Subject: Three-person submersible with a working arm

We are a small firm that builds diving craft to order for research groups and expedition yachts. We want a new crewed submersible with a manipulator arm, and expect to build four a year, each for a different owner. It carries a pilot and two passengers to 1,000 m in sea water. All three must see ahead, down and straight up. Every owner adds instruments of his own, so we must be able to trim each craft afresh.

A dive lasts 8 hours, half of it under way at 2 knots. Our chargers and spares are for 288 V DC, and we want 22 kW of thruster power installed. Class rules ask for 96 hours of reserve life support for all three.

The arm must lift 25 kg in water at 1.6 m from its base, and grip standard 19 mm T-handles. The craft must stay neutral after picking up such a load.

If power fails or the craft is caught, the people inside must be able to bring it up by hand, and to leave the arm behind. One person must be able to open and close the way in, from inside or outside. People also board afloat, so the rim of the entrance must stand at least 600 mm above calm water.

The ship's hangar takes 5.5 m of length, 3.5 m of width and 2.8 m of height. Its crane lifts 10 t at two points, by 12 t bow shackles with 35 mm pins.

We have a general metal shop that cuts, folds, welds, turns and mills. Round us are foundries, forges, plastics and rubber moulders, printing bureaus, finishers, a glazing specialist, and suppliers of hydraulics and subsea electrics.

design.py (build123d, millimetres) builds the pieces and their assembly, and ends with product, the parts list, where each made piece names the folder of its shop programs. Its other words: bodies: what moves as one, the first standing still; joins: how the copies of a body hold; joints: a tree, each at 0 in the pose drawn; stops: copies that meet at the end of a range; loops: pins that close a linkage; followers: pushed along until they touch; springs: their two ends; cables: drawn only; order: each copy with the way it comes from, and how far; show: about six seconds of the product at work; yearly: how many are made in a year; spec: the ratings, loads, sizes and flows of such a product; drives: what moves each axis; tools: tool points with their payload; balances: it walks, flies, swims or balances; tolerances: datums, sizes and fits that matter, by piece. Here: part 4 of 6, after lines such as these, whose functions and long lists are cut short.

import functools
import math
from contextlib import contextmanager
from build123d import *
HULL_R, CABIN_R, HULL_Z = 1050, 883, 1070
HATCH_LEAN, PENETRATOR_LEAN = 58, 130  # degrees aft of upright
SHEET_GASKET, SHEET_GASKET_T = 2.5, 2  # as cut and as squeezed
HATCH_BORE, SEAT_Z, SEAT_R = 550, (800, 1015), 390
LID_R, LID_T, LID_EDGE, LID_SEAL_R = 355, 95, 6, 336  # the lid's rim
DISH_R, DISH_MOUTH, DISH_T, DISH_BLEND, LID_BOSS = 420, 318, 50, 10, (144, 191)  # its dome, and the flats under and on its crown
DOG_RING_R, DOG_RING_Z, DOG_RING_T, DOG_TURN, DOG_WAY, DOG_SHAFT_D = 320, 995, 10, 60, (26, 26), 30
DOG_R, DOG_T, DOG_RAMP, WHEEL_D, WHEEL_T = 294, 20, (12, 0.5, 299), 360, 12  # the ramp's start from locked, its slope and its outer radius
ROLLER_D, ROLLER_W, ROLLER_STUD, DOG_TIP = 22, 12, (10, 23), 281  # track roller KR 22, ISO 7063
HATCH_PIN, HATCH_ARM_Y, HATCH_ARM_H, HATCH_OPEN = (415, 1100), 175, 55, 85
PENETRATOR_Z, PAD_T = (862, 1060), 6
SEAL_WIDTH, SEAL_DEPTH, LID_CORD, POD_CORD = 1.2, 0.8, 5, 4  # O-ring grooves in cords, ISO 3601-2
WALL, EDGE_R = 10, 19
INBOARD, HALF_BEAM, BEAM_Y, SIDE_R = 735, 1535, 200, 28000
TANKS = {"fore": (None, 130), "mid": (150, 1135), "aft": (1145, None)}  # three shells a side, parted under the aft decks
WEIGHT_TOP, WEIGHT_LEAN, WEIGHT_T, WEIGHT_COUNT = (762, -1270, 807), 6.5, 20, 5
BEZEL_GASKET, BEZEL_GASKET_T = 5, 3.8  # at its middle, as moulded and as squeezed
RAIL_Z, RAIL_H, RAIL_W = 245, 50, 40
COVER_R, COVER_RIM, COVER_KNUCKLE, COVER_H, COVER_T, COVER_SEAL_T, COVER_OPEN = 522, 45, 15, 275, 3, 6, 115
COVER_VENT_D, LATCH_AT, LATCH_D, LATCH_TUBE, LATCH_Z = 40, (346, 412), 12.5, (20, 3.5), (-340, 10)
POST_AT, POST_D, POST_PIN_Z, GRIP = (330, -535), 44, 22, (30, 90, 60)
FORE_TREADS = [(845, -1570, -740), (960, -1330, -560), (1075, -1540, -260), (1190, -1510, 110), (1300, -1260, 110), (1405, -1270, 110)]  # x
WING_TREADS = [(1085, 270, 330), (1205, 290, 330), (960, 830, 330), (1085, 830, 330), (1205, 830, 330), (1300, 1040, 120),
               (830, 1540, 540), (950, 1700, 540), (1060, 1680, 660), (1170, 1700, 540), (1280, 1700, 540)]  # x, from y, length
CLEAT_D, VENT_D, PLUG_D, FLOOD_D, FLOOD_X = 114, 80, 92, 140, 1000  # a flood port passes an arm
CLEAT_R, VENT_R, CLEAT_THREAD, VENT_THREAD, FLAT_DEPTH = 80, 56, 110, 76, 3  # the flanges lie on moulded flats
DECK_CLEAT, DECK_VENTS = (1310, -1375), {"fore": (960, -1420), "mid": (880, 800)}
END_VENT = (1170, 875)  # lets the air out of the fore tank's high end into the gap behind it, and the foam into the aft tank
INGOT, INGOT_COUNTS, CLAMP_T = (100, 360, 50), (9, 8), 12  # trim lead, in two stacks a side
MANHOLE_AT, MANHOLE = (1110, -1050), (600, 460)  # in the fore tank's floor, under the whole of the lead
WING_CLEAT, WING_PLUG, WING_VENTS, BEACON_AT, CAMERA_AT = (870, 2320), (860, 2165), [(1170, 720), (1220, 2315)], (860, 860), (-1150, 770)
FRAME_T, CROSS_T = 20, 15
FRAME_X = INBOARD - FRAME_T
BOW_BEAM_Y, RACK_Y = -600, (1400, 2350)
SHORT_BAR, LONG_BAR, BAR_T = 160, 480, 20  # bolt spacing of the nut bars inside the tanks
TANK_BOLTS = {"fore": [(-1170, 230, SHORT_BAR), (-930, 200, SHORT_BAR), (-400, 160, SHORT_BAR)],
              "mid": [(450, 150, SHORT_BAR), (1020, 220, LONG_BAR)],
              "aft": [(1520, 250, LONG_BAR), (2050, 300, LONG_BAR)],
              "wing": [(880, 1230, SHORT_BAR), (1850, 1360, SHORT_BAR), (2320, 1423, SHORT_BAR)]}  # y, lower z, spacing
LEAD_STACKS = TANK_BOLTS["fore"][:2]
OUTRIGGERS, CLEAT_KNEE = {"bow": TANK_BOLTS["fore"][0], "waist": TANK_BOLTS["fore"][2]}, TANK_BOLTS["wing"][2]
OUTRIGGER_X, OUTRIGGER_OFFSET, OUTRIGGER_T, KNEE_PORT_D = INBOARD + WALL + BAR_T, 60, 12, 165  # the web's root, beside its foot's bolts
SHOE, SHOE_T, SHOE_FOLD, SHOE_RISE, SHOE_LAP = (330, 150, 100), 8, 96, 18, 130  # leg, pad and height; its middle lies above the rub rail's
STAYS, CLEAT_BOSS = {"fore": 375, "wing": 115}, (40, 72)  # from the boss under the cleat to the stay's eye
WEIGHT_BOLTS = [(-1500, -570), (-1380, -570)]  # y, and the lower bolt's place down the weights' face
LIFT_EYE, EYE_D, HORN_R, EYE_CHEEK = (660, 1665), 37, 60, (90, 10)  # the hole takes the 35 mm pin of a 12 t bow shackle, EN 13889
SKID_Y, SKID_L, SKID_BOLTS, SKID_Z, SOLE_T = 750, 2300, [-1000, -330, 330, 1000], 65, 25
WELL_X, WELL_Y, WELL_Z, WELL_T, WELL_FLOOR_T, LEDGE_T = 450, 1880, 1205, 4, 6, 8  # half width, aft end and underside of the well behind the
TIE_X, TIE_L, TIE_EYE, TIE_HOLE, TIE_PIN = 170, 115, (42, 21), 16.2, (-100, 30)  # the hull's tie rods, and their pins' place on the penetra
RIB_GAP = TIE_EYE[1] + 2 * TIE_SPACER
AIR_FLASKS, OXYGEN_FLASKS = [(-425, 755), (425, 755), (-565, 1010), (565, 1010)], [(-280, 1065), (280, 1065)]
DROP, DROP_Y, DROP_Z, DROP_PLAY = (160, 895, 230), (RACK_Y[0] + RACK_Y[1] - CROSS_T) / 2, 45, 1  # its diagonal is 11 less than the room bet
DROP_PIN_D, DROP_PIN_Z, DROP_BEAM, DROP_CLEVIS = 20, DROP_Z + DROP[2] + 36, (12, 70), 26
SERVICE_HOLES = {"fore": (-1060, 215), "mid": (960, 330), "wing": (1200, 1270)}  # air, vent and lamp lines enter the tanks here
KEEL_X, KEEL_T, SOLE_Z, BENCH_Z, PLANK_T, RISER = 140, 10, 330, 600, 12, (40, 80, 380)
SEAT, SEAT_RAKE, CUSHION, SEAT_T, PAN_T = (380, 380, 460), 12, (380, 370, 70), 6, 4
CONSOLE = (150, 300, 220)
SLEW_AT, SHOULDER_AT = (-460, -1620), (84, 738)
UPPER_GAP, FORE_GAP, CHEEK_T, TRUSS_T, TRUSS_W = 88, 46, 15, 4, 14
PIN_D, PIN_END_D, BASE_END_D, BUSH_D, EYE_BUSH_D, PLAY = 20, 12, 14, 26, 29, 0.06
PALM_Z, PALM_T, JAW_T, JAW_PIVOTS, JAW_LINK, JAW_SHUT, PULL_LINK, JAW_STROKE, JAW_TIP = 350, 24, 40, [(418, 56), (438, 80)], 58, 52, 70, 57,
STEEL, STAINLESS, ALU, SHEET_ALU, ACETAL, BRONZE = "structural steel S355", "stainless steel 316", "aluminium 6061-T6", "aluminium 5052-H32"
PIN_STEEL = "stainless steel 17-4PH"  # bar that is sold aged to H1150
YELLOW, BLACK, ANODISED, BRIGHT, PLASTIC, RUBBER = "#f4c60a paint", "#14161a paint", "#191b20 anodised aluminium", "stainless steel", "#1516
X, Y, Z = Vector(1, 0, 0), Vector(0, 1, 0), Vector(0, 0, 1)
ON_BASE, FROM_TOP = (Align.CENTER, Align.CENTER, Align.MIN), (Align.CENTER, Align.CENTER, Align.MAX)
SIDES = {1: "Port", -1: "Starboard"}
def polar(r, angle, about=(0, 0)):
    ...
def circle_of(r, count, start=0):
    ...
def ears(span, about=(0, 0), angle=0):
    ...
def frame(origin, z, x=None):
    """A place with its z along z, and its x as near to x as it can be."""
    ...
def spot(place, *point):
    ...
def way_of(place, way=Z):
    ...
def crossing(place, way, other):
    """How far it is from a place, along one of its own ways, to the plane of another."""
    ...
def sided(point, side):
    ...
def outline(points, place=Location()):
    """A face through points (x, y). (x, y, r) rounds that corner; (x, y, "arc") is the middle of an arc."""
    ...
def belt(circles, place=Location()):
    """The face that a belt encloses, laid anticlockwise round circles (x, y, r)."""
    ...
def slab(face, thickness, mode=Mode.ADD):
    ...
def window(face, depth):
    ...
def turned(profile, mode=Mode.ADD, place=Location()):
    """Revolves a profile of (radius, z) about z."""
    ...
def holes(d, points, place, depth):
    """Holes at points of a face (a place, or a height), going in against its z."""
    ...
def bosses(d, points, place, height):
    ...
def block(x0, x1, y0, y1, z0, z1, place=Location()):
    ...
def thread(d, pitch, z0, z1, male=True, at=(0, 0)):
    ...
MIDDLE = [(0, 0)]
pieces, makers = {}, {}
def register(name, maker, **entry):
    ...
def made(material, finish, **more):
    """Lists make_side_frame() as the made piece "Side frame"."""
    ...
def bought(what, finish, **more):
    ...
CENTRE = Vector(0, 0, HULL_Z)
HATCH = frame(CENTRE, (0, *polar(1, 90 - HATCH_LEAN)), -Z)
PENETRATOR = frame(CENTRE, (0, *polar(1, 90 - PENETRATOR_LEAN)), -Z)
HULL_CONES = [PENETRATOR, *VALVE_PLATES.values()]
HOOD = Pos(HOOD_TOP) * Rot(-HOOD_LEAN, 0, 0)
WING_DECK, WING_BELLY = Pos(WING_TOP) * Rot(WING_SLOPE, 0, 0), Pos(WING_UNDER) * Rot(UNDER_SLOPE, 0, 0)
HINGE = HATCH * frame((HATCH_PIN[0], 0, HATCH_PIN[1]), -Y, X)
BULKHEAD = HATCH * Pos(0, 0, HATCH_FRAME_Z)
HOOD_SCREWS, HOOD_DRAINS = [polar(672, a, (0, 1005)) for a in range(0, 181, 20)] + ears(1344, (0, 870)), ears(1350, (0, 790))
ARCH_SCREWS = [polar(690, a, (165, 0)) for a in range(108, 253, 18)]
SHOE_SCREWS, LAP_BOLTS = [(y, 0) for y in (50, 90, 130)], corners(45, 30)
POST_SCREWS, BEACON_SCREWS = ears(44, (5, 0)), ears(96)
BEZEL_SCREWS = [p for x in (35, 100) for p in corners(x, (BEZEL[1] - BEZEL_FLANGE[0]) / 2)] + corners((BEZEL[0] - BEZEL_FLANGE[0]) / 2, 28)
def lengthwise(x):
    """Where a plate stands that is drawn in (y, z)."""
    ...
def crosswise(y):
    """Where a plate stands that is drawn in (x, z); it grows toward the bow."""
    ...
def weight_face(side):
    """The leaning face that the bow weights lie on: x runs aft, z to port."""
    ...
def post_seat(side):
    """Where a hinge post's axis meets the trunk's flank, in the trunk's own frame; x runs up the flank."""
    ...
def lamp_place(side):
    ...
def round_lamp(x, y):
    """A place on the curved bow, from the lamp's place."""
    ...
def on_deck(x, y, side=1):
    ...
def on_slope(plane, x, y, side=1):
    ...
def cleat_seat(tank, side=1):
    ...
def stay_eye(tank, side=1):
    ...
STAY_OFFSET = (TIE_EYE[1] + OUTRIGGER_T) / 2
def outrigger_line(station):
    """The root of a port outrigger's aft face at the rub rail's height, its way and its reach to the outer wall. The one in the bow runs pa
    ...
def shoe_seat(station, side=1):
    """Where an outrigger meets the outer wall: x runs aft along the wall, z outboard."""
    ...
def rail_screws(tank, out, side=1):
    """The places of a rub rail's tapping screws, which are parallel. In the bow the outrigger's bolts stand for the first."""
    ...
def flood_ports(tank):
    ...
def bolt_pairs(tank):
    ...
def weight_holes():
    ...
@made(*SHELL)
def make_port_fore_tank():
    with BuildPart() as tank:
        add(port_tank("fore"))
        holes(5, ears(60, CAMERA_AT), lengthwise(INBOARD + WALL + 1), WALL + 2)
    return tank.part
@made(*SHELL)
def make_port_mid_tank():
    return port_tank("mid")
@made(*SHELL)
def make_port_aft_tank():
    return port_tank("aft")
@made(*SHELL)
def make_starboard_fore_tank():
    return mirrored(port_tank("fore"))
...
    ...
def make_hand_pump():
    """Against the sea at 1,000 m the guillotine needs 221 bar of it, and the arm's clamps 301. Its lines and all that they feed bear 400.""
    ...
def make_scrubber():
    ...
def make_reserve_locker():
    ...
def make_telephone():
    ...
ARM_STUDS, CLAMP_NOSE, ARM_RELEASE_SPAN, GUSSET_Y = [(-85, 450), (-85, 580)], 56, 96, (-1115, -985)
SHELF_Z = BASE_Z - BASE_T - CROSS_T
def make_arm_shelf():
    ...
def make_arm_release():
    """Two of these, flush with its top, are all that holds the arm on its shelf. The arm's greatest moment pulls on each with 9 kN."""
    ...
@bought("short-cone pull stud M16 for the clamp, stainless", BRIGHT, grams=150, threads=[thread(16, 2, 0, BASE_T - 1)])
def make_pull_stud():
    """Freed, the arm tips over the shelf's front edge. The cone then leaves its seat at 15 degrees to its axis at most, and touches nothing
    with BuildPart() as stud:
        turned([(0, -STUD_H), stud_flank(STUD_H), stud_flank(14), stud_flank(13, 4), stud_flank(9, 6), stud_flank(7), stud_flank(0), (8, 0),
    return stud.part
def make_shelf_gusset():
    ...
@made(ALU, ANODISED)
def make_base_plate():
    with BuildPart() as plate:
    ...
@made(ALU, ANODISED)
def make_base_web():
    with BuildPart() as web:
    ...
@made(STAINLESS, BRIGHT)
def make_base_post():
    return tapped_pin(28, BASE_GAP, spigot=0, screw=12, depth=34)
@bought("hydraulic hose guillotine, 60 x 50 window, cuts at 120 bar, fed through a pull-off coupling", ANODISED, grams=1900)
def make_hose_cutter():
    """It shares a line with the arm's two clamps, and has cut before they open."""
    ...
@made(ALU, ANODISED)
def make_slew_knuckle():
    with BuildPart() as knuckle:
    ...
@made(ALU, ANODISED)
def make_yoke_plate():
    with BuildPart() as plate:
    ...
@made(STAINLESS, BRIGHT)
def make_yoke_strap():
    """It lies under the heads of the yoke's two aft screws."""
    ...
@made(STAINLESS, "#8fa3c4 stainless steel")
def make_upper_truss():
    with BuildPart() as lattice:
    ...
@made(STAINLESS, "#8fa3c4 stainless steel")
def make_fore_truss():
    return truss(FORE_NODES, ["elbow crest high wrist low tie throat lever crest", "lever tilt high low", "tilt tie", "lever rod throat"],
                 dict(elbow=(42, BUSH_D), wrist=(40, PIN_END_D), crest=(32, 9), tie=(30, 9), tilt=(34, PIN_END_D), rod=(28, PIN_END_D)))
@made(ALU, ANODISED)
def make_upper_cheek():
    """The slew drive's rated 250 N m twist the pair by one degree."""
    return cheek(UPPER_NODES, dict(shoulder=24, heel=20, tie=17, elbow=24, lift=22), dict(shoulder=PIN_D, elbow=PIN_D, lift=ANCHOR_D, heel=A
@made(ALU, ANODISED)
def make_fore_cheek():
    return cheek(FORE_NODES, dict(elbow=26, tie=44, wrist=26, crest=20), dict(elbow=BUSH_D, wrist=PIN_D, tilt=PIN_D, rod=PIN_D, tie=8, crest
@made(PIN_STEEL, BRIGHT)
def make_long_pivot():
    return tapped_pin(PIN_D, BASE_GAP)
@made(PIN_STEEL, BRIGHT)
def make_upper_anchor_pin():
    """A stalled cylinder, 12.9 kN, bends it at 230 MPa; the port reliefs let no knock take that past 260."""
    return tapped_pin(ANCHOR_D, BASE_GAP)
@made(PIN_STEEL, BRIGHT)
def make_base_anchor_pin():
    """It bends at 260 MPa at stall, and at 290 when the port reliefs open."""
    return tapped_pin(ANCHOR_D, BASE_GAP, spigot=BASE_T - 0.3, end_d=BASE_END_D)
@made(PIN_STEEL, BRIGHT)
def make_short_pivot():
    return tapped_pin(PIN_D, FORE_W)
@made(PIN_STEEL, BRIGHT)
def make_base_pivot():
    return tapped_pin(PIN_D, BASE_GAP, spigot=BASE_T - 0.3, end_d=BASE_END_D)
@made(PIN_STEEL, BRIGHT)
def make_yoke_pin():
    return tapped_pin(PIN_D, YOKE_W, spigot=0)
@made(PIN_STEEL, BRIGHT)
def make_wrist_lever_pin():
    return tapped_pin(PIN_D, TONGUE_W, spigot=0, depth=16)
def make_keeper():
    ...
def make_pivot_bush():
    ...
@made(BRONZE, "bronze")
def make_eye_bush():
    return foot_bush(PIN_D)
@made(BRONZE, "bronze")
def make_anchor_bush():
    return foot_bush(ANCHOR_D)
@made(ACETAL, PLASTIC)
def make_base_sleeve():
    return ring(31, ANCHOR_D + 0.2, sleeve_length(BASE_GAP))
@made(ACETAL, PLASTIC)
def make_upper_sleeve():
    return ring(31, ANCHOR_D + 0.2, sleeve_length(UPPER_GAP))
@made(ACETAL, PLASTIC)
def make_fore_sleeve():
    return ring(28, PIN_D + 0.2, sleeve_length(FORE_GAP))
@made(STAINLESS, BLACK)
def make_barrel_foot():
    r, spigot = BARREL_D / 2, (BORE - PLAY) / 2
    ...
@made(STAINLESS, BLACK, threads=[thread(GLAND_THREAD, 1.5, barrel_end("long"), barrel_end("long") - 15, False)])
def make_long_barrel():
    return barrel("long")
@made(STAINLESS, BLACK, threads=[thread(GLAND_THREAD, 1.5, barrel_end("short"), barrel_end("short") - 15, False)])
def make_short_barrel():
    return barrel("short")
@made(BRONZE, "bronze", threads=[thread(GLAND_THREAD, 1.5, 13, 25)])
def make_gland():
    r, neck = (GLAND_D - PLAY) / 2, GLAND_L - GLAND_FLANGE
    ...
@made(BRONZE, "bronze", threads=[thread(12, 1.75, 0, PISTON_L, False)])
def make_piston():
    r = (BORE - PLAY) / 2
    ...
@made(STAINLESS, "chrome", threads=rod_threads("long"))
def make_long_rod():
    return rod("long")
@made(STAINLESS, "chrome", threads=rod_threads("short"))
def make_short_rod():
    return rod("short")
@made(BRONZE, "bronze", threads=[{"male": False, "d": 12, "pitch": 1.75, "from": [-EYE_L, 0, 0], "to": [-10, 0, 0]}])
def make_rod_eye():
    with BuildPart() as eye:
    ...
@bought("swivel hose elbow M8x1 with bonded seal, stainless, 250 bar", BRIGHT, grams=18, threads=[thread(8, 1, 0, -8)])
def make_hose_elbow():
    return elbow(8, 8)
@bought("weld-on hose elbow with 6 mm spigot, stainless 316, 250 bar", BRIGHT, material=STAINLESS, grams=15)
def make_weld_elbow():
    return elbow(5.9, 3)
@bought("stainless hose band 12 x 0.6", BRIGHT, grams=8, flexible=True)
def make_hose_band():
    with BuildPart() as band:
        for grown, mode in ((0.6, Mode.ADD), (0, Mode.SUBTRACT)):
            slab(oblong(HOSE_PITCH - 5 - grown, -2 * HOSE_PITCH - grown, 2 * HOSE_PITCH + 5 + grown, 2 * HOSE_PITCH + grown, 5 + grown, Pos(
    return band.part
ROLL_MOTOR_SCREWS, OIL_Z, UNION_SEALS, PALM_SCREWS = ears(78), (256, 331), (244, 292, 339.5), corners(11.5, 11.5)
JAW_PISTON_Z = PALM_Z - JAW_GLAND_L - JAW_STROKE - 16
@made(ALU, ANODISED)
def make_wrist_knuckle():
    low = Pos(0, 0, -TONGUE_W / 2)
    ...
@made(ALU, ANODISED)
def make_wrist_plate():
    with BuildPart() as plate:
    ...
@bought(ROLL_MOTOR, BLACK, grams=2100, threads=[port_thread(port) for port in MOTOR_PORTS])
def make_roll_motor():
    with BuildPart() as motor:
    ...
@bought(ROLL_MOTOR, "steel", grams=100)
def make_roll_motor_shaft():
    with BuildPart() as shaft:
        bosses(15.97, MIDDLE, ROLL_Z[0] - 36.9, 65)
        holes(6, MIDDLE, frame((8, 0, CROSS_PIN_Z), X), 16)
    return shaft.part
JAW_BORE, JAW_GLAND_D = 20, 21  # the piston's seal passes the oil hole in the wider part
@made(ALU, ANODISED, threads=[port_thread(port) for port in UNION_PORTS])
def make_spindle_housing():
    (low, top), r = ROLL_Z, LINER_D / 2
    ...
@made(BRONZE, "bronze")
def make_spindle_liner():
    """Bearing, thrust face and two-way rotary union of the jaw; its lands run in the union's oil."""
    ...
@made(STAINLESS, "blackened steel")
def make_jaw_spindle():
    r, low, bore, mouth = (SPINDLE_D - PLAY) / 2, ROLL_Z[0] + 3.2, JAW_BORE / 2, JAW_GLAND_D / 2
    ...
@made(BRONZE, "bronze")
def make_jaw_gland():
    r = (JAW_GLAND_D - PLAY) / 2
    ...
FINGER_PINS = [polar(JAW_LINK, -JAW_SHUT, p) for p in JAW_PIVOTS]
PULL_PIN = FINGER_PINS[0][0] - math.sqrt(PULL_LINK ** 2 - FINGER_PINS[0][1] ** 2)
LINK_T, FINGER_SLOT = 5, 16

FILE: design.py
@made(STAINLESS, "chrome")
def make_jaw_piston():
    r, stem, low = (JAW_BORE - PLAY) / 2, 6 - PLAY / 2, JAW_PISTON_Z
    with BuildPart() as piston:
        turned([(0, low), (r - 0.5, low), (r, low + 0.5), (r, low + 12), (8.5, low + 13), (8.5, low + 16), (stem, low + 16), (stem, PULL_PIN + 7), (stem - 1, PULL_PIN + 8), (0, PULL_PIN + 8)])
        seal_groove(JAW_BORE / 2, low + 6, 2.5)
        for y0, y1 in ((LINK_T / 2, 10), (-10, -LINK_T / 2)):
            add(block(-10, 10, y0, y1, PULL_PIN - 10, PULL_PIN + 10), mode=Mode.SUBTRACT)
        holes(6, MIDDLE, frame((0, 6, PULL_PIN), Y), 12)
    return piston.part


@made(ALU, ANODISED)
def make_palm():
    """The rated grip at the fingertips bends each horn's 24 mm neck with 250 N m, at 130 MPa in its fillet."""
    (x1, y1), (x2, y2) = JAW_PIVOTS
    half = [(PALM_Z, 30), (PALM_Z + 18, 54, 20), (x2 + 3, y2 + 22, 12), (x2 + 20, y2 + 3, 11), (x1 + 5, y1 - 14, 11), (PALM_Z + 42, 27, 20), (PALM_Z + PALM_T, 27, 10)]
    with BuildPart() as palm:
        slab(outline([*half, *((p[0], -p[1], *p[2:]) for p in half[::-1])], Pos(0, 0, -JAW_T / 2)), JAW_T)
        holes(8, [(x, way * y) for x, y in JAW_PIVOTS for way in (1, -1)], JAW_T / 2, JAW_T)
        holes(13, MIDDLE, frame((PALM_Z, 0, 0), -X), PALM_T)
        holes(5.5, PALM_SCREWS, frame((PALM_Z, 0, 0), -X), PALM_T)
    return palm.part


@made(ALU, ANODISED)
def make_finger():
    (x1, _), (x2, y2) = FINGER_PINS
    with BuildPart() as finger:
        slab(outline([(x1 - 11, 0, 6), (JAW_TIP, 0), (JAW_TIP, 8, 3), (x2 + 40, y2 + 6, 30), (x2 - 6, y2 + 13, 10), (x1 - 11, 18, 8)], Pos(0, 0, -JAW_T / 2)), JAW_T)
        add(block(x1 - 20, x1 + 11, -10, 60, -FINGER_SLOT / 2, FINGER_SLOT / 2), mode=Mode.SUBTRACT)
        holes(8, FINGER_PINS, JAW_T / 2, JAW_T)
        holes(19, [(JAW_TIP - 50, -1)], JAW_T / 2, JAW_T)  # seat for a 19 mm T-handle, ISO 13628-8
    return finger.part


def link(length, ends):
    with BuildPart() as bar:
        slab(belt([(0, 0, ends[0][0]), (length, 0, ends[1][0])]), LINK_T)
        for x, (_, d) in zip((0, length), ends):
            holes(d, [(x, 0)], LINK_T, LINK_T)
    return bar.part


@made(STAINLESS, "#8fa3c4 stainless steel")
def make_jaw_link():
    return link(JAW_LINK, [(10, 8), (10, 8)])


@made(BRONZE, "bronze")
def make_pull_link():
    return link(PULL_LINK, [(7.5, 6.1), (9, 8)])


JAW_GRIP = JAW_T + 2 * LINK_T + 0.8


@made(PIN_STEEL, BRIGHT)
def make_jaw_pin():
    r = 4 - PLAY / 2
    with BuildPart() as pin:
        turned([(0, -JAW_GRIP - 3.5), (r - 0.6, -JAW_GRIP - 3.5), (r, -JAW_GRIP - 2.9), (r, 0), (6.5, 0), (6.5, 2.2), (5.7, 3), (0, 3)])
        groove(3, 5, -JAW_GRIP - 0.75, -JAW_GRIP)  # DIN 6799
    return pin.part


# ---------------------------------------------------------------- standard parts, stainless A4-80; every thread without a lock nut is set with locking compound
HEADS = {"Cap screw": ("ISO4762", {3: 5.5, 4: 7, 5: 8.5, 6: 10, 8: 13, 10: 16, 12: 18}), "Hex bolt": ("ISO4017", {12: (18, 7.5), 16: (24, 10)}), "Button screw": ("ISO7380", {6: 10.5, 8: 14})}


@functools.cache
def screw(kind, d, length):
    def make_screw():
        with BuildPart() as part:
            tip = (0.65, 0.8 * d) if kind == "Tapping screw" else (d / 2 - min(0.12 * d, 0.6), min(0.12 * d, 0.6))
            turned([(0, -length), (tip[0], -length), (d / 2, tip[1] - length), (d / 2, 0), (0, 0)])
            if kind == "Hex bolt":
                flats, height = HEADS[kind][1][d]
                slab(outline(circle_of(flats / math.sqrt(3), 6)), height)
            else:
                wide = HEADS[kind][1][d] if kind in HEADS else {"Flange screw": 17.8, "Tapping screw": 12}.get(kind)
                height = {"Cap screw": d, "Set screw": 0, "Tapping screw": 5}.get(kind, 0.55 * d)
                if wide:
                    turned([(0, 0), (wide / 2, 0), *([(wide / 2, height)] if kind == "Cap screw" else [(wide / 2, 0.3 * height), (0.4 * d, height)]), (0, height)])
                window(outline(circle_of((0.46 if kind == "Cap screw" else 0.3) * d, 6), Pos(0, 0, height - 0.4 * d)), d)
        return part.part

    if kind == "Flange screw":
        entry = dict(bought=f"flanged button screw ISO 7380-2 M{d}x{length} A4", material=STAINLESS, threads=[thread(d, 1.25, 0, -length)])
    else:
        entry = dict(bought=f"TAPPING {d}x{length}" if kind == "Tapping screw" else f"{HEADS.get(kind, ['ISO4026'])[0]} M{d}x{length}", material=STAINLESS)
    return register(f"{kind} {d}x{length}", make_screw, finish=BRIGHT, **entry)


@functools.cache
def o_ring(bore, cord, stretch=0):
    def make_o_ring():
        with BuildPart() as part:
            turned([polar(cord / 2, angle, ((bore + stretch + cord) / 2, 0)) for angle in range(0, 360, 30)])  # the round cord
        return part.part

    return register(f"O ring {bore}x{cord}", make_o_ring, bought=f"ORING {bore}x{cord}", material="rubber NBR", finish=RUBBER)


WASHERS = {6: (12, 6.4, 1.6), 10: (20, 10.5, 2), 12: (24, 13, 2.5), 16: (30, 17, 3)}


@functools.cache
def washer(d):
    def make_washer():
        return ring(*WASHERS[d])

    return register(f"Washer {d}", make_washer, bought=f"ISO7089 M{d}", material=STAINLESS, finish=BRIGHT)


@bought("ISO7040 M16", BRIGHT, material=STAINLESS)
def make_lock_nut():
    with BuildPart() as nut:
        slab(outline(circle_of(13.85, 6)), 14.8)
        bosses(21, MIDDLE, 14.8, 4.8)
        holes(16, MIDDLE, 20, 20)
    return nut.part


@bought("DIN6799 6", BRIGHT, material=STAINLESS)
def make_pin_clip():
    with BuildPart() as clip:
        add(ring(12.3, 6, 0.7))
        window(outline([(0, -2.6), (7, -3.6), (7, 3.6), (0, 2.6)]), 1)
    return clip.part


@functools.cache
def dowel(d, length):
    def make_dowel():
        with BuildPart() as part:
            Cylinder(d / 2, length, align=ON_BASE)
            chamfer(part.edges().filter_by(GeomType.CIRCLE), 0.5)
        return part.part

    return register(f"Dowel {d}x{length}", make_dowel, bought=f"ISO2338 {d}x{length}", material=STAINLESS, finish=BRIGHT)


# ---------------------------------------------------------------- putting it together
places, bodies, joins, joints, loops, stops, drives, cables = {}, {"craft": []}, [], [], [], [], [], []
benches, carriers = [[]], ["craft"]


def copy_of(maker, place, to=(), how=None):
    """Places a copy on the present body, joined to others, and gives its name."""
    places.setdefault(maker.piece, []).append(place)
    name = f"{maker.piece}-{len(places[maker.piece])}"
    bodies.setdefault(carriers[-1], []).append(name)
    joins.extend([name, other, how] for other in ([to] if isinstance(to, str) else to))
    return name


def step(names, way=None, travel=None, **more):
    benches[-1].append({"put": names, **({"from": way, "travel": travel} if way is not None and "path" not in more else {}), **more})


def put(maker, place, travel=None, way=None, to=(), how=None, **more):
    """A copy and its step in the order. It comes along its own z unless a way is given; with no travel it is the first on the bench."""
    name = copy_of(maker, place, to, how)
    step([name], (way_of(place) if way is None else way) if travel else None, travel, **more)
    return name


def fasten(kind, d, length, face, points=MIDDLE, then=None, washers=False):
    """Screws at points of a face. Where they are shut in, then(point) gives the rest of each one's way out."""
    bolt = screw(kind + (" bolt" if kind == "Hex" else " screw"), d, length)
    for maker, height in [(washer(d), 0), (bolt, WASHERS[d][2])] if washers else [(bolt, 0)]:
        names = [copy_of(maker, face * Pos(*p, height)) for p in points]
        if then:
            for name, p in zip(names, points):
                step([name], path=[way_of(face) * (length + 2), *then(spot(face, *p, length + 2))])
        else:
            step(names, way_of(face), length + 2)


def mount(maker, place, span, d, length, travel=300, then=None, **more):
    """A bought unit on its two-eared foot."""
    name = put(maker, place, travel, **more)
    fasten("Tapping" if d == 6.3 else "Cap", d, length, place * Pos(0, 0, FOOT_T), ears(span), then)
    return name


@contextmanager
def aside(name, way=None, travel=None, **more):
    benches.append([])
    yield
    steps = benches.pop()
    benches[-1].append({"group": name, "steps": steps})
    step(["@" + name], way, travel, **more)


@contextmanager
def on(body):
    carriers.append(body)
    yield
    carriers.pop()


def joint(name, kind, parent, child, place, limits=None, **more):
    joints.append({"name": name, "type": kind, "on": parent, "moves": child, "at": place.position, "axis": way_of(place), **({"range": limits} if limits else {}), **more})


def cable(d, *through, finish=RUBBER):
    """Points on the craft, or (body, point)."""
    cables.append({"d": d, "finish": finish, "through": [list(p) if isinstance(p, tuple) and len(p) == 2 else ["craft", p] for p in through]})


FLIP = Rot(180, 0, 0)
BASE = Pos(*SLEW_AT)
BULKHEAD_FRONT, SPRING_ANCHOR = BULKHEAD * Pos(0, 0, -CROSS_T), BULKHEAD * Pos(HATCH_PIN[0] + SPRING_LEG[0], SPRING_LEG[1] + 4.5)
KEEL_COOLER = Pos(TIE_AT) * Pos(*KEEL_COOLER_AT, RIB_GAP / 2 + FRAME_T)
DROP_PIN = lengthwise(0) * Pos(DROP_Y, DROP_PIN_Z)
WEIGHT_RELEASE = DROP_PIN * Pos(0, 0, DROP_CLEVIS / 2 + DROP_BEAM[0])
THRUSTERS = [(kind, side) for kind in ("main", "canted") for side in SIDES]


def in_rack(at, y=RACK_Y[1], angle=0, way=1):
    return frame((at[0], y, at[1]), Y * way, (polar(1, angle)[0], 0, polar(1, angle)[1]))

def weld_chassis():
    first, last = put(make_side_frame, lengthwise(-INBOARD)), "Side frame-2"
    frames, racks, bulkhead = {1: last, -1: first}, ("Fore rack frame-1", "Aft rack frame-1"), "Hatch frame-1"
    ribs = [(make_penetrator_rib, Pos(TIE_AT + Z * z)) for z in (RIB_GAP / 2, -RIB_GAP / 2 - FRAME_T)]
    for maker, place in ((make_bow_beam, crosswise(BOW_BEAM_Y)), (make_hatch_frame, BULKHEAD_FRONT), (make_fore_rack_frame, crosswise(RACK_Y[0])), (make_aft_rack_frame, crosswise(RACK_Y[1])), *ribs):
        put(maker, place, 1500, X, (first, last), "weld")
    for x in (-DROP_CLEVIS / 2 - DROP_BEAM[0], DROP_CLEVIS / 2):
        put(make_weight_beam, DROP_PIN * Pos(0, 0, x), 1500, X, racks, "weld")
    for at in sorted(VESSELS):
        for angle in (-90 - RAIL_ANGLE, RAIL_ANGLE - 90):
            put(make_pod_rail, crosswise(RACK_Y[1] - CROSS_T) * Pos(*at) * Rot(0, 0, angle), 1500, X, racks, "weld")
    put(make_side_frame, lengthwise(FRAME_X), 100)
    floor = put(make_well_floor, Pos(0, 0, WELL_Z), 1200, Z, (bulkhead, racks[0]), "weld")
    for z in (HATCH_ARM_Y + FRAME_T / 2 + 2, -HATCH_ARM_Y - 1.5 * FRAME_T - 2):
        put(make_hatch_lug, HINGE * Pos(0, 0, z), 1500, way_of(HATCH), bulkhead, "weld")
    put(make_spring_anchor, SPRING_ANCHOR, 1500, None, bulkhead, "weld")
    walls = [put(make_well_side, lengthwise(x), 1200, Z, (bulkhead, floor), "weld") for x in (WELL_X, -WELL_X - WELL_T)]
    back = put(make_well_back, crosswise(WELL_Y + WELL_T), 1200, Z, (floor, *walls), "weld")
    put(make_trunk_ledge, FRAME_TOP, 900, Z, (first, last, bulkhead, back, *walls), "weld")
    for side, plate in frames.items():
        for way in SIDES:
            put(make_eye_cheek, outward(eye_place(side), way, FRAME_T / 2), 600, Z, plate, "weld")
        corner = Pos(side * FRAME_X, 0, EYE_GUSSET_Z)
        put(make_eye_gusset, frame(spot(corner, 0, crossing(corner, Y, BULKHEAD_FRONT), -side * CROSS_T / 2), Z * side, X * -side), 1000, -Y, (plate, bulkhead), "weld")
    for kind, side in THRUSTERS:
        put(makers[kind.capitalize() + " strut"], thruster_place(kind, side) * STRUT, 700, X * side, frames[side], "weld")
    gussets = [put(make_shelf_gusset, crosswise(y), 2200, Z, first, "weld") for y in GUSSET_Y]
    put(make_arm_shelf, BASE * Pos(0, 0, SHELF_Z), 2000, Z, gussets, "weld")


def eye_place(side):
    return frame((side * (INBOARD - FRAME_T / 2), *LIFT_EYE), X * side, Z)


def by_rack_window(point):
    """The way out of the empty rack, through the port side frame."""
    return [Z * -200, Y * (1785 - point.Y), X * 1800]


def dress_chassis():
    for side in SIDES:
        put(make_skid, frame((side * (FRAME_X - FRAME_T), SKID_Y, 0), X * side, Y * side), 150, -Z)
        fasten("Hex", 12, 40, frame((side * (FRAME_X - FRAME_T), SKID_Y, SKID_Z), X * -side, Y), [(y, 0) for y in SKID_BOLTS], washers=True)
        put(make_beam_shoe, frame((0, BOW_BEAM_Y - FRAME_T - CROSS_T * (side < 0), 0), Y * -side, X * side), 150, -Z)
    fasten("Hex", 12, 35, crosswise(BOW_BEAM_Y - FRAME_T - CROSS_T), FOOT_BOLTS, washers=True)
    put(make_hull_saddle, crosswise(BOW_BEAM_Y - FRAME_T), 2200, Z)
    fasten("Hex", 12, 40, crosswise(BOW_BEAM_Y - FRAME_T - SADDLE_T), SADDLE_BOLTS)
    put(make_hull_pad, crosswise(BOW_BEAM_Y), 2200, Z, "Hull saddle-1", "glue")
    for k, rail in enumerate(places["Pod rail"]):
        put(make_wear_strip, rail, to=f"Pod rail-{k + 1}", how="clamp", path=[way_of(rail, X) * -200, Y * 1200])
    for y, plate in zip(CABLE_WAYS, ("Bow beam-1", "Fore rack frame-1", "Aft rack frame-1")):
        step([copy_of(make_grommet, in_rack(at, y), plate, "press") for at in cable_ways(y)], Y, 25)
        liners = [(make_pod_liner, at) for at in VESSELS if y in RACK_Y] + [(make_flask_liner, at) for at in AIR_FLASKS + OXYGEN_FLASKS if y == RACK_Y[0]]
        for maker, at in liners:
            put(maker, crosswise(y) * Pos(*at), to=plate, how="glue", path=[Y * -100, Z * -1400] if y == RACK_Y[0] else [Y * 300])
    for at, y in [(at, BOW_BEAM_Y) for at in BOW_ANODES] + [(at, RACK_Y[1]) for at in STERN_ANODES]:
        mount(make_anode, in_rack(at, y), ANODE_SPAN, 8, 20, 100)
    mount(make_keel_cooler, KEEL_COOLER, COOLER_SPAN, 6, 16, path=[Y * -900, Z * 2000])
    for at in FLOOD_VALVES:
        mount(make_flood_valve, WELL_FLOOR * Pos(*at), FLOOD_VALVE_SPAN, 6, 10, then=lambda point: [Y * -300, Z * 1200], path=[Y * -300, Z * 1200])
    mount(make_bilge_pump, WELL_FLOOR * Pos(*BILGE_PUMP_AT), BILGE_PUMP_SPAN, 6, 10, path=[Y * -300, Z * 1200])
    for at in SCUPPERS:
        mount(make_scupper, Pos(*at, WELL_Z) * FLIP, SCUPPER_SPAN, 6, 10, then=by_rack_window, path=by_rack_window(Vector(*at, WELL_Z)))
    for kind, side in THRUSTERS:
        mount(make_thruster_compensator, oil_can_place(kind, side), OIL_CAN_SPAN, 6, 16)
    for at in ARM_STUDS:
        mount(make_arm_release, BASE * Pos(*at, SHELF_Z) * FLIP, ARM_RELEASE_SPAN, 8, 20, 700)


def by_hatch(middle, lift):
    """The way out for a cabin piece: off its place, to the hatch's axis, and along it."""
    return [lift, spot(HATCH, 0, 0, 380) - Vector(middle) - lift, way_of(HATCH) * 2200]


def from_cabin(point):
    return by_hatch(point, Z * (1150 - point.Z))


def level_by_hatch(middle, lift):
    """The same for a plank, which slides out level, over the trunk's ledge."""
    return [lift, Z * 1625 - Vector(middle) - lift, Y * 1250, Z * 50, Y * 400, Z * 900]


def through_bolt(place, grip, length, *then):
    """An M16 bolt and its lock nut on a stack that is symmetric about a place."""
    put(screw("Hex bolt", 16, length), outward(place, 1, grip / 2), path=[way_of(place) * (length + 2), *then])
    put(make_lock_nut, outward(place, -1, grip / 2), path=[way_of(place) * (grip - length - 3), *then])


def fit_hull():
    for side in SIDES:
        rod = frame(TIE_AT + X * side * TIE_X, X * side, Y)
        put(make_tie_rod, rod, 600, -Y)
        ball = Pos(spot(rod, TIE_L, 0, 0))
        step([copy_of(make_tie_spacer, outward(ball, way, TIE_EYE[1] / 2)) for way in SIDES], path=[X * 60 * side, Y * -600])
        through_bolt(ball, RIB_GAP + 2 * FRAME_T, 100, Y * -600)
    with aside("hull", Vector(0, -1, 1.2).normalized(), 3000):
        shell = put(make_hatch_hemisphere, HATCH)
        put(make_retainer_cushion, HATCH, 900, -way_of(HATCH), shell, "glue")
        put(make_bow_hemisphere, HATCH * FLIP, 300, None, shell, "glue")
        put(make_hatch_gasket, HATCH, 300, None, shell, "glue")
        seat = put(make_hatch_seat, HATCH, 300)
        put(make_frame_gasket, HATCH * Pos(0, 0, SEAT_Z[1]), 100, None, seat, "glue")
        for cone in HULL_CONES:
            put(make_penetrator_gasket, cone, 400, None, shell, "glue")
            put(make_penetrator_plate, cone, 400)
        put(make_penetrator_pad, PENETRATOR * Pos(0, 0, PENETRATOR_Z[1]), 100, None, "Penetrator plate-1", "glue")
        with aside("penetrator frame", way_of(TIE_FACE), 100):
            plate = put(make_penetrator_frame, TIE_FACE * Pos(0, 0, -FRAME_T))
            pins = [TIE_FACE * frame((TIE_PIN[0], side * TIE_X, TIE_PIN[1]), -Y, X) for side in SIDES]
            step([copy_of(make_tie_lug, pin * Pos(0, 0, z), plate, "weld") for pin in pins for z in (TIE_EYE[1] / 2, -TIE_EYE[1] / 2 - CROSS_T)], way_of(TIE_FACE), 100)
        fasten("Hex", 16, 55, TIE_FACE, PENETRATOR_BOLTS)
    fasten("Cap", 12, 40, BULKHEAD, SEAT_BOLTS)
    for rod in places["Tie rod"]:
        through_bolt(rod, TIE_EYE[1] + 2 * CROSS_T, 90, Vector(0, 20, -100), Z * -600)
    for cone in HULL_CONES:
        for k in range(len(PENETRATOR_PORTS)):
            port = hull_port(cone, k)
            put(hull_fitting(cone), port, path=[way_of(cone) * 60, Y * (1200 - port.position.Y), Z * -1200])
    inside = HATCH * Pos(0, 0, SEAT_Z[0] - RETAINER_T)
    for angle in range(0, 360, 360 // SEGMENTS):
        put(make_hatch_retainer, inside * Rot(0, 0, angle), path=by_hatch(spot(inside, *polar(RETAINER_R, angle), 0), way_of(HATCH) * -200))
    fasten("Cap", 10, 40, inside * FLIP, RETAINER_SCREWS, lambda point: by_hatch(point, way_of(HATCH) * -200), washers=True)
    for cone in HULL_CONES:  # not a seal: a hard rubber cushion between the retainer and the acrylic
        put(o_ring(284, 10), cone * Pos(0, 0, PENETRATOR_Z[0] + 4.5), path=by_hatch(spot(cone, 0, 0, PENETRATOR_Z[0]), way_of(cone) * -400))


def hull_port(cone, k, way=1):
    """The outer end of a way through a penetrator plate, or with way -1 its inner end."""
    return cone * Rot(0, 0, 90 * k) * frame((*PENETRATOR_PORTS[0], PENETRATOR_Z[way > 0]), Z * way)


def hull_fitting(cone):
    return make_connector if cone is PENETRATOR else make_stop_valve


def furnish_cabin():
    retainer, pivot, tip = PENETRATOR * Pos(0, 0, PENETRATOR_Z[0] - CROSS_T), Vector(0, -500, 520), 90 - HATCH_LEAN - 8
    middle = pivot + (Vector(0, 180, 440) - pivot).rotate(Axis.X, tip)
    with aside("cabin frame", turn={"at": pivot, "axis": X, "angle": tip}, path=[Z * 200, CENTRE - middle - Z * 200, way_of(HATCH) * 2800]):
        put(make_penetrator_retainer, retainer)
        keels = [put(make_cabin_keel, lengthwise(side * KEEL_MID - KEEL_T / 2), 200, X * side, "Penetrator retainer-1", "weld") for side in SIDES]
        for side, keel in zip(SIDES, keels):
            put(make_keel_pad, lengthwise(side * KEEL_MID - KEEL_T / 2) * Pos(0, HULL_Z - KEEL_R), 50, -Z, keel, "glue")
        put(make_footwell_floor, Pos(0, 0, SOLE_Z + PLANK_T - KEEL_T), 400, None, keels, "weld")
    for cone in HULL_CONES:
        inward, face = lambda point: by_hatch(point, way_of(cone) * -400), cone * Pos(0, 0, PENETRATOR_Z[0] - CROSS_T)
        if cone is not PENETRATOR:
            put(make_penetrator_retainer, face, path=inward(face.position))
        fasten("Cap", 10, 35, face * FLIP, PENETRATOR_SCREWS, inward)
        for k in range(len(PENETRATOR_PORTS)):
            put(hull_fitting(cone), hull_port(cone, k, -1), path=inward(hull_port(cone, k, -1).position))
    for side in SIDES:
        place = frame((side * (KEEL_X + KEEL_T), *COOLER_AT), X * side, Y)
        mount(make_air_conditioner, place, COOLER_SPAN, 6, 16, then=from_cabin, path=by_hatch(spot(place, 0, 0, 85), Z * 500))
    put(make_cabin_sole, Pos(0, 0, SOLE_Z), path=by_hatch((0, -285, SOLE_Z), Z * 600))
    fasten("Button", 6, 25, Pos(0, 0, SOLE_Z + PLANK_T), SOLE_SCREWS, from_cabin)
    put(make_toe_rail, Pos(0, 0, SOLE_Z + PLANK_T), path=by_hatch((0, -420, SOLE_Z + PLANK_T), Z * 600))
    fasten("Button", 6, 25, Pos(0, 0, SOLE_Z + 2 * PLANK_T), TOE_RAIL_SCREWS, from_cabin)
    quarter = {"at": CENTRE, "axis": Z, "angle": 90}
    for side, hand in SIDES.items():
        with aside(hand + " bench", turn={**quarter, "angle": -90 * side}, path=by_hatch((side * LEG_Y, -420, BENCH_Z), Z * 450)):
            bench = put(make_cabin_bench, frame((0, 0, BENCH_Z + PLANK_T * (side < 0)), Z * side, X * side))
            across = frame((0, LEG_Y + side * KEEL_T / 2, 0), Y * -side, X * side)
            leg = put(make_bench_leg, across, 50, -Z, bench, "weld")
            put(make_keel_pad, across * LEG_FOOT, 50, -Z, leg, "glue")
    fasten("Button", 6, 25, Pos(0, 0, BENCH_Z + PLANK_T), BENCH_SCREWS, from_cabin)
    for side in SIDES:
        place = Pos(side * KEEL_MID, sum(y for _, y in RISER_SCREWS) / 4, BENCH_Z + RISER[1] / 2)
        with aside(f"{SIDES[side]} riser", path=by_hatch(place.position, Z * 400)):
            riser = put(make_dais_riser, place)
            for way in (Y, -Y):
                put(make_riser_plug, place * frame(way * (RISER[2] / 2), way), 20, None, riser, "press")
    put(make_pilot_dais, Pos(0, 0, DAIS_Z), turn=quarter, path=level_by_hatch((-454, 0, DAIS_Z + 6), Z * 400))
    fasten("Cap", 6, 110, Pos(0, 0, DAIS_Z + PLANK_T), RISER_SCREWS, from_cabin)
    for side, under, instruments in ((-1, make_controller, (make_joystick, make_stop_button)), (1, make_emergency_battery, (make_touch_screen, make_gas_panel))):
        console, place = console_place(side), frame((side * CONSOLE_AT[0], CONSOLE_AT[1] + CONSOLE[1] / 2, DAIS_Z + PLANK_T), Z, Y)
        mount(under, place, 230, 6, 16, then=from_cabin, path=by_hatch(spot(place, 0, 0, 70), Z * 400))
        with aside(f"{SIDES[side]} console", path=by_hatch(spot(place, 0, 0, 170), Z * 300)):
            put(make_console, console)
            for instrument, at in zip(instruments, DESK_PLACES):
                mount(instrument, console * DESK * Pos(*at), 110, 4, 10)
        fasten("Cap", 6, 16, place * Pos(0, 0, PAN_T), ears(CONSOLE_SPAN), from_cabin)
    lockers = [(make_reserve_locker, (side * LOCKER_AT[0], LOCKER_AT[1], BENCH_Z), LOCKER_SPAN, 172) for side in SIDES]
    for maker, at, span, middle in ((make_telephone, (*TELEPHONE_AT, DAIS_Z), TELEPHONE_SPAN, 35), (make_hand_pump, (*HAND_PUMP_AT, DAIS_Z), HAND_PUMP_SPAN, 60),
                                    (make_scrubber, (*SCRUBBER_AT, DAIS_Z), SCRUBBER_SPAN, 190), *lockers):
        place = frame(at, Z, Y) * Pos(0, 0, PLANK_T)
        lift = Vector(0, -at[1], 1150 - at[2] - middle)
        mount(maker, place, span, 6, 16, then=lambda point: [Z * 450, *by_hatch(point + Z * 450, Y * -point.Y)], path=[lift, *by_hatch(spot(place, 0, 0, middle) + lift, X * -at[0])])
    for at, z in [(PILOT_SEAT, DAIS_Z), *((at, BENCH_Z) for at in PASSENGER_SEATS)]:
        pan = frame((*at, z + PLANK_T), X, Y)
        put(make_seat_pan, pan, path=by_hatch(spot(pan, -120, 120, 0), Z * 440 - Y * 130))
        fasten("Button", 8, 16, Pos(*at, z + PLANK_T + SEAT_T), SEAT_SCREWS, from_cabin)
    for k, pan in enumerate(places["Seat pan"]):
        for cushion in (pan * frame((-SEAT[1] + CUSHION[0] / 2 - 5, SEAT_T, 0), Y, Z), pan * Rot(0, 0, -SEAT_RAKE) * frame((-SEAT_T, 80 + CUSHION[1] / 2, 0), -X, Z)):
            put(make_cushion, cushion, to=f"Seat pan-{k + 1}", how="glue", path=by_hatch(spot(cushion, 0, 0, 35), Vector(0, -120, 1350 - cushion.position.Z)))


def console_place(side):
    return frame((side * CONSOLE_AT[0], CONSOLE_AT[1], DAIS_Z + PLANK_T), X, Y)


def fit_hatch():
    out, up = way_of(HATCH), lambda z: HATCH * Pos(0, 0, z)
    crown = up(SEAT_Z[1] + LID_BOSS[1])
    detent = crown * Pos(*polar(STOP_R, DETENT_ANGLE))
    rollers = {f"dog roller {k + 1}": up(DOG_Z) * tip for k, tip in enumerate(DOG_TIPS)}
    put(o_ring(655, LID_CORD, 10), up(SEAT_Z[1] - SEAL_DEPTH * LID_CORD / 2), 200, None, "Hatch seat-1", "press")  # stretched 1.7% onto the groove's inner wall
    with on("dogs"), aside("dogs", out, 400):
        put(make_dog_shaft, HATCH)
        for z in SHAFT_SEALS:
            put(o_ring(26, 2.5), up(SEAT_Z[1] + z), 120)
        put(make_dog_wheel, up(DOG_Z), 60, -out)
        put(make_lock_nut, up(DOG_Z) * FLIP, 40)
        for name, tip in rollers.items():
            stud = copy_of(make_roller_stud, tip)
            with on(name):
                step([stud, copy_of(make_dog_roller, tip * Pos(0, 0, 0.5))], way_of(tip), 40)
    put(make_dog_ring, up(DOG_RING_Z), 300)
    fasten("Cap", 6, 20, up(DOG_RING_Z + DOG_RING_T), DOG_RING_SCREWS)
    with on("lid"), aside("lid", out, 400):
        lid = put(make_hatch_lid, up(SEAT_Z[1]))
        put(make_equalising_valve, up(SEAT_Z[1]) * EQUALISER_AT, 150)
        pin = put(dowel(STOP_D, 40), crown * Pos(*polar(STOP_R, STOP_ANGLE), -21), 60, None, lid, "press")
        body = copy_of(make_detent_body, detent)
        with on("detent"):
            step([body, copy_of(make_detent_nose, detent * Pos(0, 0, DETENT_Z))], out, 60)
        with on("craft"):
            put(make_hatch_spring, HATCH * Pos(HATCH_PIN[0], 0, HATCH_PIN[1]), 150)
            for side in SIDES:
                put(make_spring_arbor, outward(HINGE, side, 0.2), 400)
        for side in SIDES:
            arm = put(make_hatch_arm, HINGE * Pos(0, 0, side * HATCH_ARM_Y - FRAME_T / 2), 300, way_of(HINGE) * side)
            put(make_pivot_bush, outward(HINGE, side, HATCH_ARM_Y + FRAME_T / 2), 300, None, arm, "press")
        fasten("Cap", 12, 80, up(SEAT_Z[1] + LID_T + HATCH_ARM_H), LID_SCREWS)
    put(make_hatch_pin, HINGE, 1000)
    for k, side in enumerate(SIDES):
        keep(outward(HINGE, side, HATCH_ARM_Y + 1.5 * FRAME_T + 2))
        put(make_well_plug, outward(HINGE, -side, -WELL_X), to=f"Well side-{k + 1}", how="press", path=[X * -60 * side, Z * 1200])
    with on("dogs"):
        put(make_handwheel_hub, crown * Pos(0, 0, DOG_PLAY), 150)
        wheel = put(make_hatch_handwheel, up(WHEEL_Z), 100)
        put(make_lock_nut, up(WHEEL_Z + WHEEL_T), 60)
    joint("hatch", "hinge", "craft", "lid", HINGE * FLIP, [0, HATCH_OPEN], after={"dogs": DOG_TURN})
    joint("dogs", "hinge", "lid", "dogs", up(SEAT_Z[1] + sum(LID_BOSS) / 2), [0, DOG_TURN], holds_by=["Detent nose-1", wheel])
    for name, tip in rollers.items():
        joint(name, "hinge", "dogs", name, tip * Pos(0, 0, ROLLER_W / 2))
    joint("detent", "slide", "lid", "detent", detent, [-DETENT_TRAVEL, 0])
    stops.extend({"joint": "dogs", "at": at, "between": [wheel, pin]} for at in (0, DOG_TURN))
    stops.extend({"joint": "detent", "at": at, "between": ["Detent nose-1", other]} for at, other in ((-DETENT_TRAVEL, body), (0, wheel)))
    stops.extend([{"joint": "hatch", "at": 0, "between": ["Hatch lid-1", "Hatch seat-1"]}, {"joint": "hatch", "at": HATCH_OPEN, "between": ["Hatch arm-1", "Hatch frame-1"]}])


def fit_latch():
    low, top = (HOOD * frame((*LATCH_AT, z), Z, -Vector(LATCH_AT)) for z in LATCH_Z)
    by_mouth, grub = [way_of(top, X) * 400, way_of(top) * 900], BUTTON_GRUB * Pos(0, 0, LATCH_D / 2 + 6 - BUTTON_R)
    tube = put(make_latch_tube, low, 500, None, "Hatch trunk-1", "press")
    with on("latch"):
        with aside("latch", way_of(top), 500):
            put(make_latch_spindle, top * Pos(0, 0, BUTTON_T))
            put(make_latch_button, top, 30)
            fasten("Set", 6, 6, top * grub)
        brake = put(o_ring(13, 3), low * Pos(0, 0, -LATCH_GAP / 2), path=[way_of(top) * -20, *by_mouth])
        inner = low * Pos(0, 0, -LATCH_GAP - BUTTON_T) * Rot(0, 0, 90)
        put(make_latch_button, inner, path=[way_of(top) * -20, *by_mouth])
        fasten("Set", 6, 6, inner * grub, then=lambda point: [way_of(inner, X) * -10, *by_mouth])
    joint("latch", "hinge", "craft", "latch", top, holds_by=[brake, tube])


def fit_trunk():
    def from_ledge(point):
        """Up through the trunk from inside the well, or else down ahead of the empty rack."""
        return [Z * -60, Vector(0, 1500, point.Z) - point, Z * 1500] if abs(point.X) < WELL_X else [Z * -60, Y * (1250 - point.Y), Z * -1700]

    put(make_ledge_seal, WING_DECK, 900, Z, "Trunk ledge-1", "glue")
    put(make_arch_seal, BULKHEAD, 900, None, "Hatch frame-1", "glue")
    put(make_hatch_trunk, HOOD, 1500)
    fasten("Tapping", 6.3, 38, FRAME_TOP * FLIP, [(x, -y) for x, y in HOOD_SCREWS], from_ledge)
    fasten("Tapping", 6.3, 38, BULKHEAD_FRONT * FLIP, ARCH_SCREWS, lambda point: [way_of(HATCH, X) * -900])
    axis = HOOD * frame((0, POST_AT[1], POST_PIN_Z), X, Y)
    for side in SIDES:
        put(makers[SIDES[side] + " hinge post"], HOOD * Pos(side * POST_AT[0], POST_AT[1]), 600)
        fasten("Tapping", 6.3, 25, HOOD * post_seat(side) * Pos(0, 0, POST_FOOT_T), POST_SCREWS)
    fit_latch()
    with on("cover"), aside("cover", path=[way_of(HOOD, Y) * -45, way_of(HOOD) * 400]):
        cover = put(make_trunk_cover, HOOD * Pos(0, 0, COVER_SEAL_T))
        for side in SIDES:
            put(make_cover_leaf, axis * Pos(0, 0, side * POST_AT[0] - LEAF_T / 2), 400, way_of(HOOD), cover, "weld")
            put(make_cover_grip, HOOD * Pos(side * (COVER_R - 20), 0, COVER_SEAL_T + COVER_T), 400, None, cover, "weld")
        seal = put(make_cover_seal, HOOD, 100, -way_of(HOOD), cover, "glue")
    for side, hand in SIDES.items():
        put(dowel(10, 40), outward(axis, side, POST_AT[0] - 20), 600, None, hand + " hinge post-1", "press")
    joint("cover", "hinge", "craft", "cover", axis, [0, COVER_OPEN], after={"latch": 180})
    stops.extend([{"joint": "cover", "at": 0, "between": [seal, "Hatch trunk-1"]}, {"joint": "cover", "at": COVER_OPEN, "between": ["Cover leaf-1", "Port hinge post-1"]}])


def outward(place, side, half):
    """One face of a stack that is symmetric about a place, looking out."""
    return place * Pos(0, 0, side * half) * (Location() if side > 0 else FLIP)


def keep(face):
    put(make_keeper, face, 40)
    fasten("Flange", 8, 16, face * Pos(0, 0, TRUSS_T))


def by_floor(tank, side, middle):
    """The way out of a tank: across to the nearest opening in its floor, and down."""
    x, y = min([(FLOOD_X, y) for y in flood_ports(tank)] + [MANHOLE_AT] * (tank == "fore"), key=lambda at: abs(at[1] - middle.Y))
    return [Vector(side * x, y, middle.Z) - middle, Z * -(middle.Z + 400)]


def fit_ring_nut(maker, gasket, seat, tank, side):
    off, under = [way_of(seat) * -110, Z * (-50 if tank == "wing" else -300)], seat * Pos(0, 0, -WALL - SHEET_GASKET_T)
    with aside(f"{maker.piece} {len(places[gasket.piece])}", path=[*off, *by_floor(tank, side, sum(off, spot(under, 0, 0, -WALL / 2)))]):
        nut = put(maker, under * Pos(0, 0, -WALL))
        put(gasket, under, 20, None, nut, "glue")


def fit_vent(seat, tank, side):
    flange = seat * Pos(0, 0, SHEET_GASKET_T)
    put(make_vent_gasket, seat, 300)
    with aside(f"vent {len(places['Vent gasket'])}", way_of(seat), 300):
        put(make_vent_flange, flange)
        put(make_vent_valve, flange * Pos(0, 0, -24), 60, -way_of(seat))
    fit_ring_nut(make_vent_nut, make_vent_gasket, seat, tank, side)

def fit_cleat(tank, side):
    seat = cleat_seat(tank, side)
    flange = seat * Pos(0, 0, SHEET_GASKET_T)
    put(make_cleat_gasket, seat, 300)
    with aside(f"cleat {len(places['Cleat gasket'])}", way_of(seat), 300):
        cup = put(make_cleat_cup, flange)
        put(make_cleat_bar, flange * CLEAT_BAR, 160, None, cup, "press")
    fit_ring_nut(make_cleat_nut, make_cleat_gasket, seat, tank, side)


def vent_seats(tank, side):
    if tank == "wing":
        return [on_slope(WING_DECK, *at, side) for at in WING_VENTS]
    return [on_deck(*DECK_VENTS[tank], side) * Pos(0, 0, -FLAT_DEPTH)] + [in_rack((side * END_VENT[0], END_VENT[1]), TANKS[tank][1])] * (tank == "fore")


def fit_nut_bars(tank, side):
    """They lie on the tank's inner wall in a bedding that seals the bolt holes."""
    bars = [(weight_face(side) * Pos(y, z, side * (WALL + 0.1 + BAR_T / 2) - BAR_T / 2), LONG_BAR) for y, z in WEIGHT_BOLTS if tank == "fore"]
    bars += [(lengthwise(side * (INBOARD + WALL + BAR_T / 2) - BAR_T / 2) * Pos(y, z), spacing) for y, z, spacing in TANK_BOLTS[tank] if (y, z, spacing) not in (*OUTRIGGERS.values(), CLEAT_KNEE)]
    return [put(make_short_nut_bar if spacing == SHORT_BAR else make_long_nut_bar, place, path=by_floor(tank, side, spot(place, 0, spacing / 2, BAR_T / 2))) for place, spacing in bars]


def weld_to_foot(maker, root, way, bolts, side, path):
    """A web, by the root and the way of its aft face to port, on the foot that takes a pair of tank bolts."""
    y, z, _ = bolts
    with aside(f"{SIDES[side]} {maker.piece}", path=path):
        bar = put(make_outrigger_foot, lengthwise(side * (OUTRIGGER_X - BAR_T / 2)) * Pos(y, z, -BAR_T / 2))
        put(maker, frame(sided(root, side), sided(way, side).cross(Z), sided(way, side)) * Pos(0, 0, -OUTRIGGER_T * (side < 0)), 50, X * side, bar, "weld")


def hang_stay(maker, tank, side):
    place = stay_place(tank, side)
    put(maker, place, path=[way_of(place) * -22, *by_floor(tank, side, spot(place, 0, 0, STAYS[tank] / 2))])


def bolt_stay(tank, side, clear):
    ball = stay_bolt(tank, side)
    for maker, place, travel in ((screw("Hex bolt", 16, 60), outward(ball, -1, TIE_EYE[1] / 2), 62), (make_lock_nut, ball * Pos(0, 0, TIE_EYE[1] / 2 + OUTRIGGER_T), 30)):
        put(maker, place, path=[way_of(place) * travel, clear, *by_floor(tank, side, spot(place, 0, 0, travel) + clear)])

def fit_outriggers(side):
    hang_stay(make_fore_cleat_stay, "fore", side)
    for station in ("waist", "bow"):
        root, way, reach = outrigger_line(station)
        by_manhole = lambda point: [Vector(side * MANHOLE_AT[0], MANHOLE_AT[1], point.Z + 30) - point, Z * -800]
        weld_to_foot(makers[station.capitalize() + " outrigger"], root, way, OUTRIGGERS[station], side, [Vector(75 * side, 30, 30), Y * (MANHOLE_AT[1] - root.Y - 30), Z * -800])
        shoe = frame(sided(root + way * reach + Z * SHOE_RISE, side), Z * side, sided(way, side))
        put(make_outrigger_shoe, shoe, path=[Vector(-20 * side, 20, 0), Vector(-80 * side, 30, 190), *by_manhole(spot(shoe, -SHOE[0] / 2 - 100, 0, 0))])
        fasten("Hex", 12, 20, shoe * frame((SHOE_LAP / 2 - SHOE[0], SHOE_T, 0), Y), LAP_BOLTS, lambda point: [Y * 40, Z * 190, *by_manhole(point)])
        fasten("Cap", 12, 40, shoe_seat(station, side) * Pos(0, 0, WALL + RAIL_W - 20), SHOE_SCREWS)
    bolt_stay("fore", side, Vector(-100 * side, 0, 150))


def fit_cleat_knee(side):
    y, z, _ = CLEAT_KNEE
    hang_stay(make_aft_cleat_stay, "wing", side)
    with aside(SIDES[side] + " cleat knee", path=[Vector(15 * side, 0, -12), Vector(0, -100, -15), X * 170.5 * side, Vector(0, 100, -10), Z * -700]):
        bar = put(make_knee_foot, lengthwise(side * (OUTRIGGER_X - BAR_T / 2) - BAR_T / 2) * Pos(y, z))
        put(make_cleat_knee, frame((side * OUTRIGGER_X, stay_eye("wing").Y - STAY_OFFSET + side * OUTRIGGER_T / 2, z), Y * -side, X * side), 50, X * side, bar, "weld")
    bolt_stay("wing", side, X * 100 * side)


def dress_aft_deck(name, side):
    fit_cleat("wing", side)
    for seat in vent_seats("wing", side):
        fit_vent(seat, "wing", side)
    put(make_deck_plug, on_slope(WING_DECK, *WING_PLUG, side), 100, None, name, "press")
    step([copy_of(makers[f"Aft tread {length}"], on_slope(WING_DECK, x, y + length / 2, side), name, "weld") for x, y, length in WING_TREADS], Z, 300)


def dress_tank(name, tank, side):
    put(makers[f"{tank.capitalize()} rub rail"], frame((0, 0, RAIL_Z - side * RAIL_H / 2), Z * side, X * side), 200, X * side)
    for place in rail_screws(tank, RAIL_W - 20, side):
        fasten("Tapping", 6.3, 38, place)
    if tank in DECK_VENTS:
        for seat in vent_seats(tank, side):
            fit_vent(seat, tank, side)
    if tank == "fore":
        fit_cleat(tank, side)
        step([copy_of(makers[f"Fore tread {k + 1}"], tread_arc(k + 1, side)[0], name, "weld") for k in range(len(FORE_TREADS))], Z, 400)
        fit_lamp(side)


def fit_lamp(side):
    bow = lamp_place(side)
    bezel, inward = bow * Pos(0, 0, BEZEL_Z + BEZEL_GASKET_T), way_of(bow) * -100
    by_manhole = lambda point: [inward, *by_floor("fore", side, point + inward)]
    put(make_bezel_gasket, bow, 250)
    put(make_lamp_bezel, bezel, 250)
    for x, y in BEZEL_SCREWS:
        wall = bow * round_lamp(x, y) * Pos(0, 0, -WALL) * FLIP
        put(make_large_washer, wall, path=by_manhole(wall.position))
        fasten("Cap", 6, 30 if abs(x) > 100 else 25, wall * Pos(0, 0, WASHERS[6][2]), then=by_manhole)
    mount(make_flood_lamp, bezel * Pos(0, 0, BEZEL_FLOOR), LAMP_SPAN, 6, 12)


def stow_lead(side):
    """The fore tank's first four bolts are studs, which carry the trim lead straight from the side frame. Each ingot is lifted in through the manhole under it."""
    for (y, z, spacing), count in zip(LEAD_STACKS, INGOT_COUNTS):
        at = lambda x, rise, way=1: frame((side * x, y, z + rise), X * side * way, Z)
        for rise in (0, spacing):
            put(make_stud, at(FRAME_X - 23, rise), path=[X * -side * (STUD_L + 20), Z * -800])
            put(make_lock_nut, at(FRAME_X, rise, -1), path=[X * -side * 60, Z * -800])
        x = INBOARD + WALL + BAR_T
        for maker, rise, thickness in [(make_ingot, 0, INGOT[2])] * count + [(make_ingot_clamp, 0, CLAMP_T), (make_lock_nut, spacing, 0), (make_lock_nut, 0, 0)]:
            put(maker, at(x, rise), path=[X * side * (FRAME_X + STUD_L - x), Z * -800])
            x += thickness


def fit_pontoon(side):
    def from_below(point):
        """Those near the hull's stern go round the hatch frame and the penetrator ribs."""
        return [Vector(-30 * side, 0, -40), *[Z * min(-1, 1140 - point.Z), Y * (1230 - point.Y)] * (800 < point.Y < 1100), Z * -1700]

    hand = SIDES[side]
    for tank in ("wing", "mid", "fore", "aft"):
        with aside(f"{hand} {tank}", path=[Vector(15 * side, 0, 100), Z * 1300] if tank == "wing" else [X * side * 1200]):
            if tank == "wing":
                name = put(makers[f"{hand} aft deck"], WING_DECK)
                dress_aft_deck(name, side)
            else:
                name = put(makers[f"{hand} {tank} tank"], Location())
                dress_tank(name, tank, side)
        bars = fit_nut_bars(tank, side)
        if tank in STAYS:
            (fit_outriggers if tank == "fore" else fit_cleat_knee)(side)
        fasten("Hex", 16, 55, outward(lengthwise(0), -side, -FRAME_X), [(y, -side * z) for y, z in bolt_pairs(tank)[2 * len(LEAD_STACKS) * (tank == "fore"):]], from_below)
        if tank == "aft":
            put(makers[hand + " buoyancy"], Location(), to=bars, how="glue", in_place="poured")
        else:
            twin = tank == "fore" or (tank, side) == ("wing", 1)
            put(make_twin_transit if twin else make_single_transit, frame((side * FRAME_X, *SERVICE_HOLES[tank]), X * -side, Z), to=name, how="press", path=[X * -70 * side, Z * -1700])
    stow_lead(side)
    for k in range(WEIGHT_COUNT):
        put(make_bow_weight, weight_face(side) * Pos(0, 0, -side * (k + 0.5) * WEIGHT_T - WEIGHT_T / 2), 500, -Y)
    fasten("Hex", 16, 130, outward(weight_face(side), -side, WEIGHT_COUNT * WEIGHT_T), [(y, -side * z) for y, z in weight_holes()])


# Floor and top port of the aft (1) and fore (-1) cap, on a battery pod and on the hard tank. At the relief valves' 1.5 bar the caps' screws bear a fifth of their yield load.
POD_FITTINGS = {(True, 1): (make_depth_transducer, make_connector), (True, -1): (make_port_plug, make_relief_valve),
                (False, 1): (make_stop_valve, make_relief_valve), (False, -1): (make_level_sender, make_port_plug)}
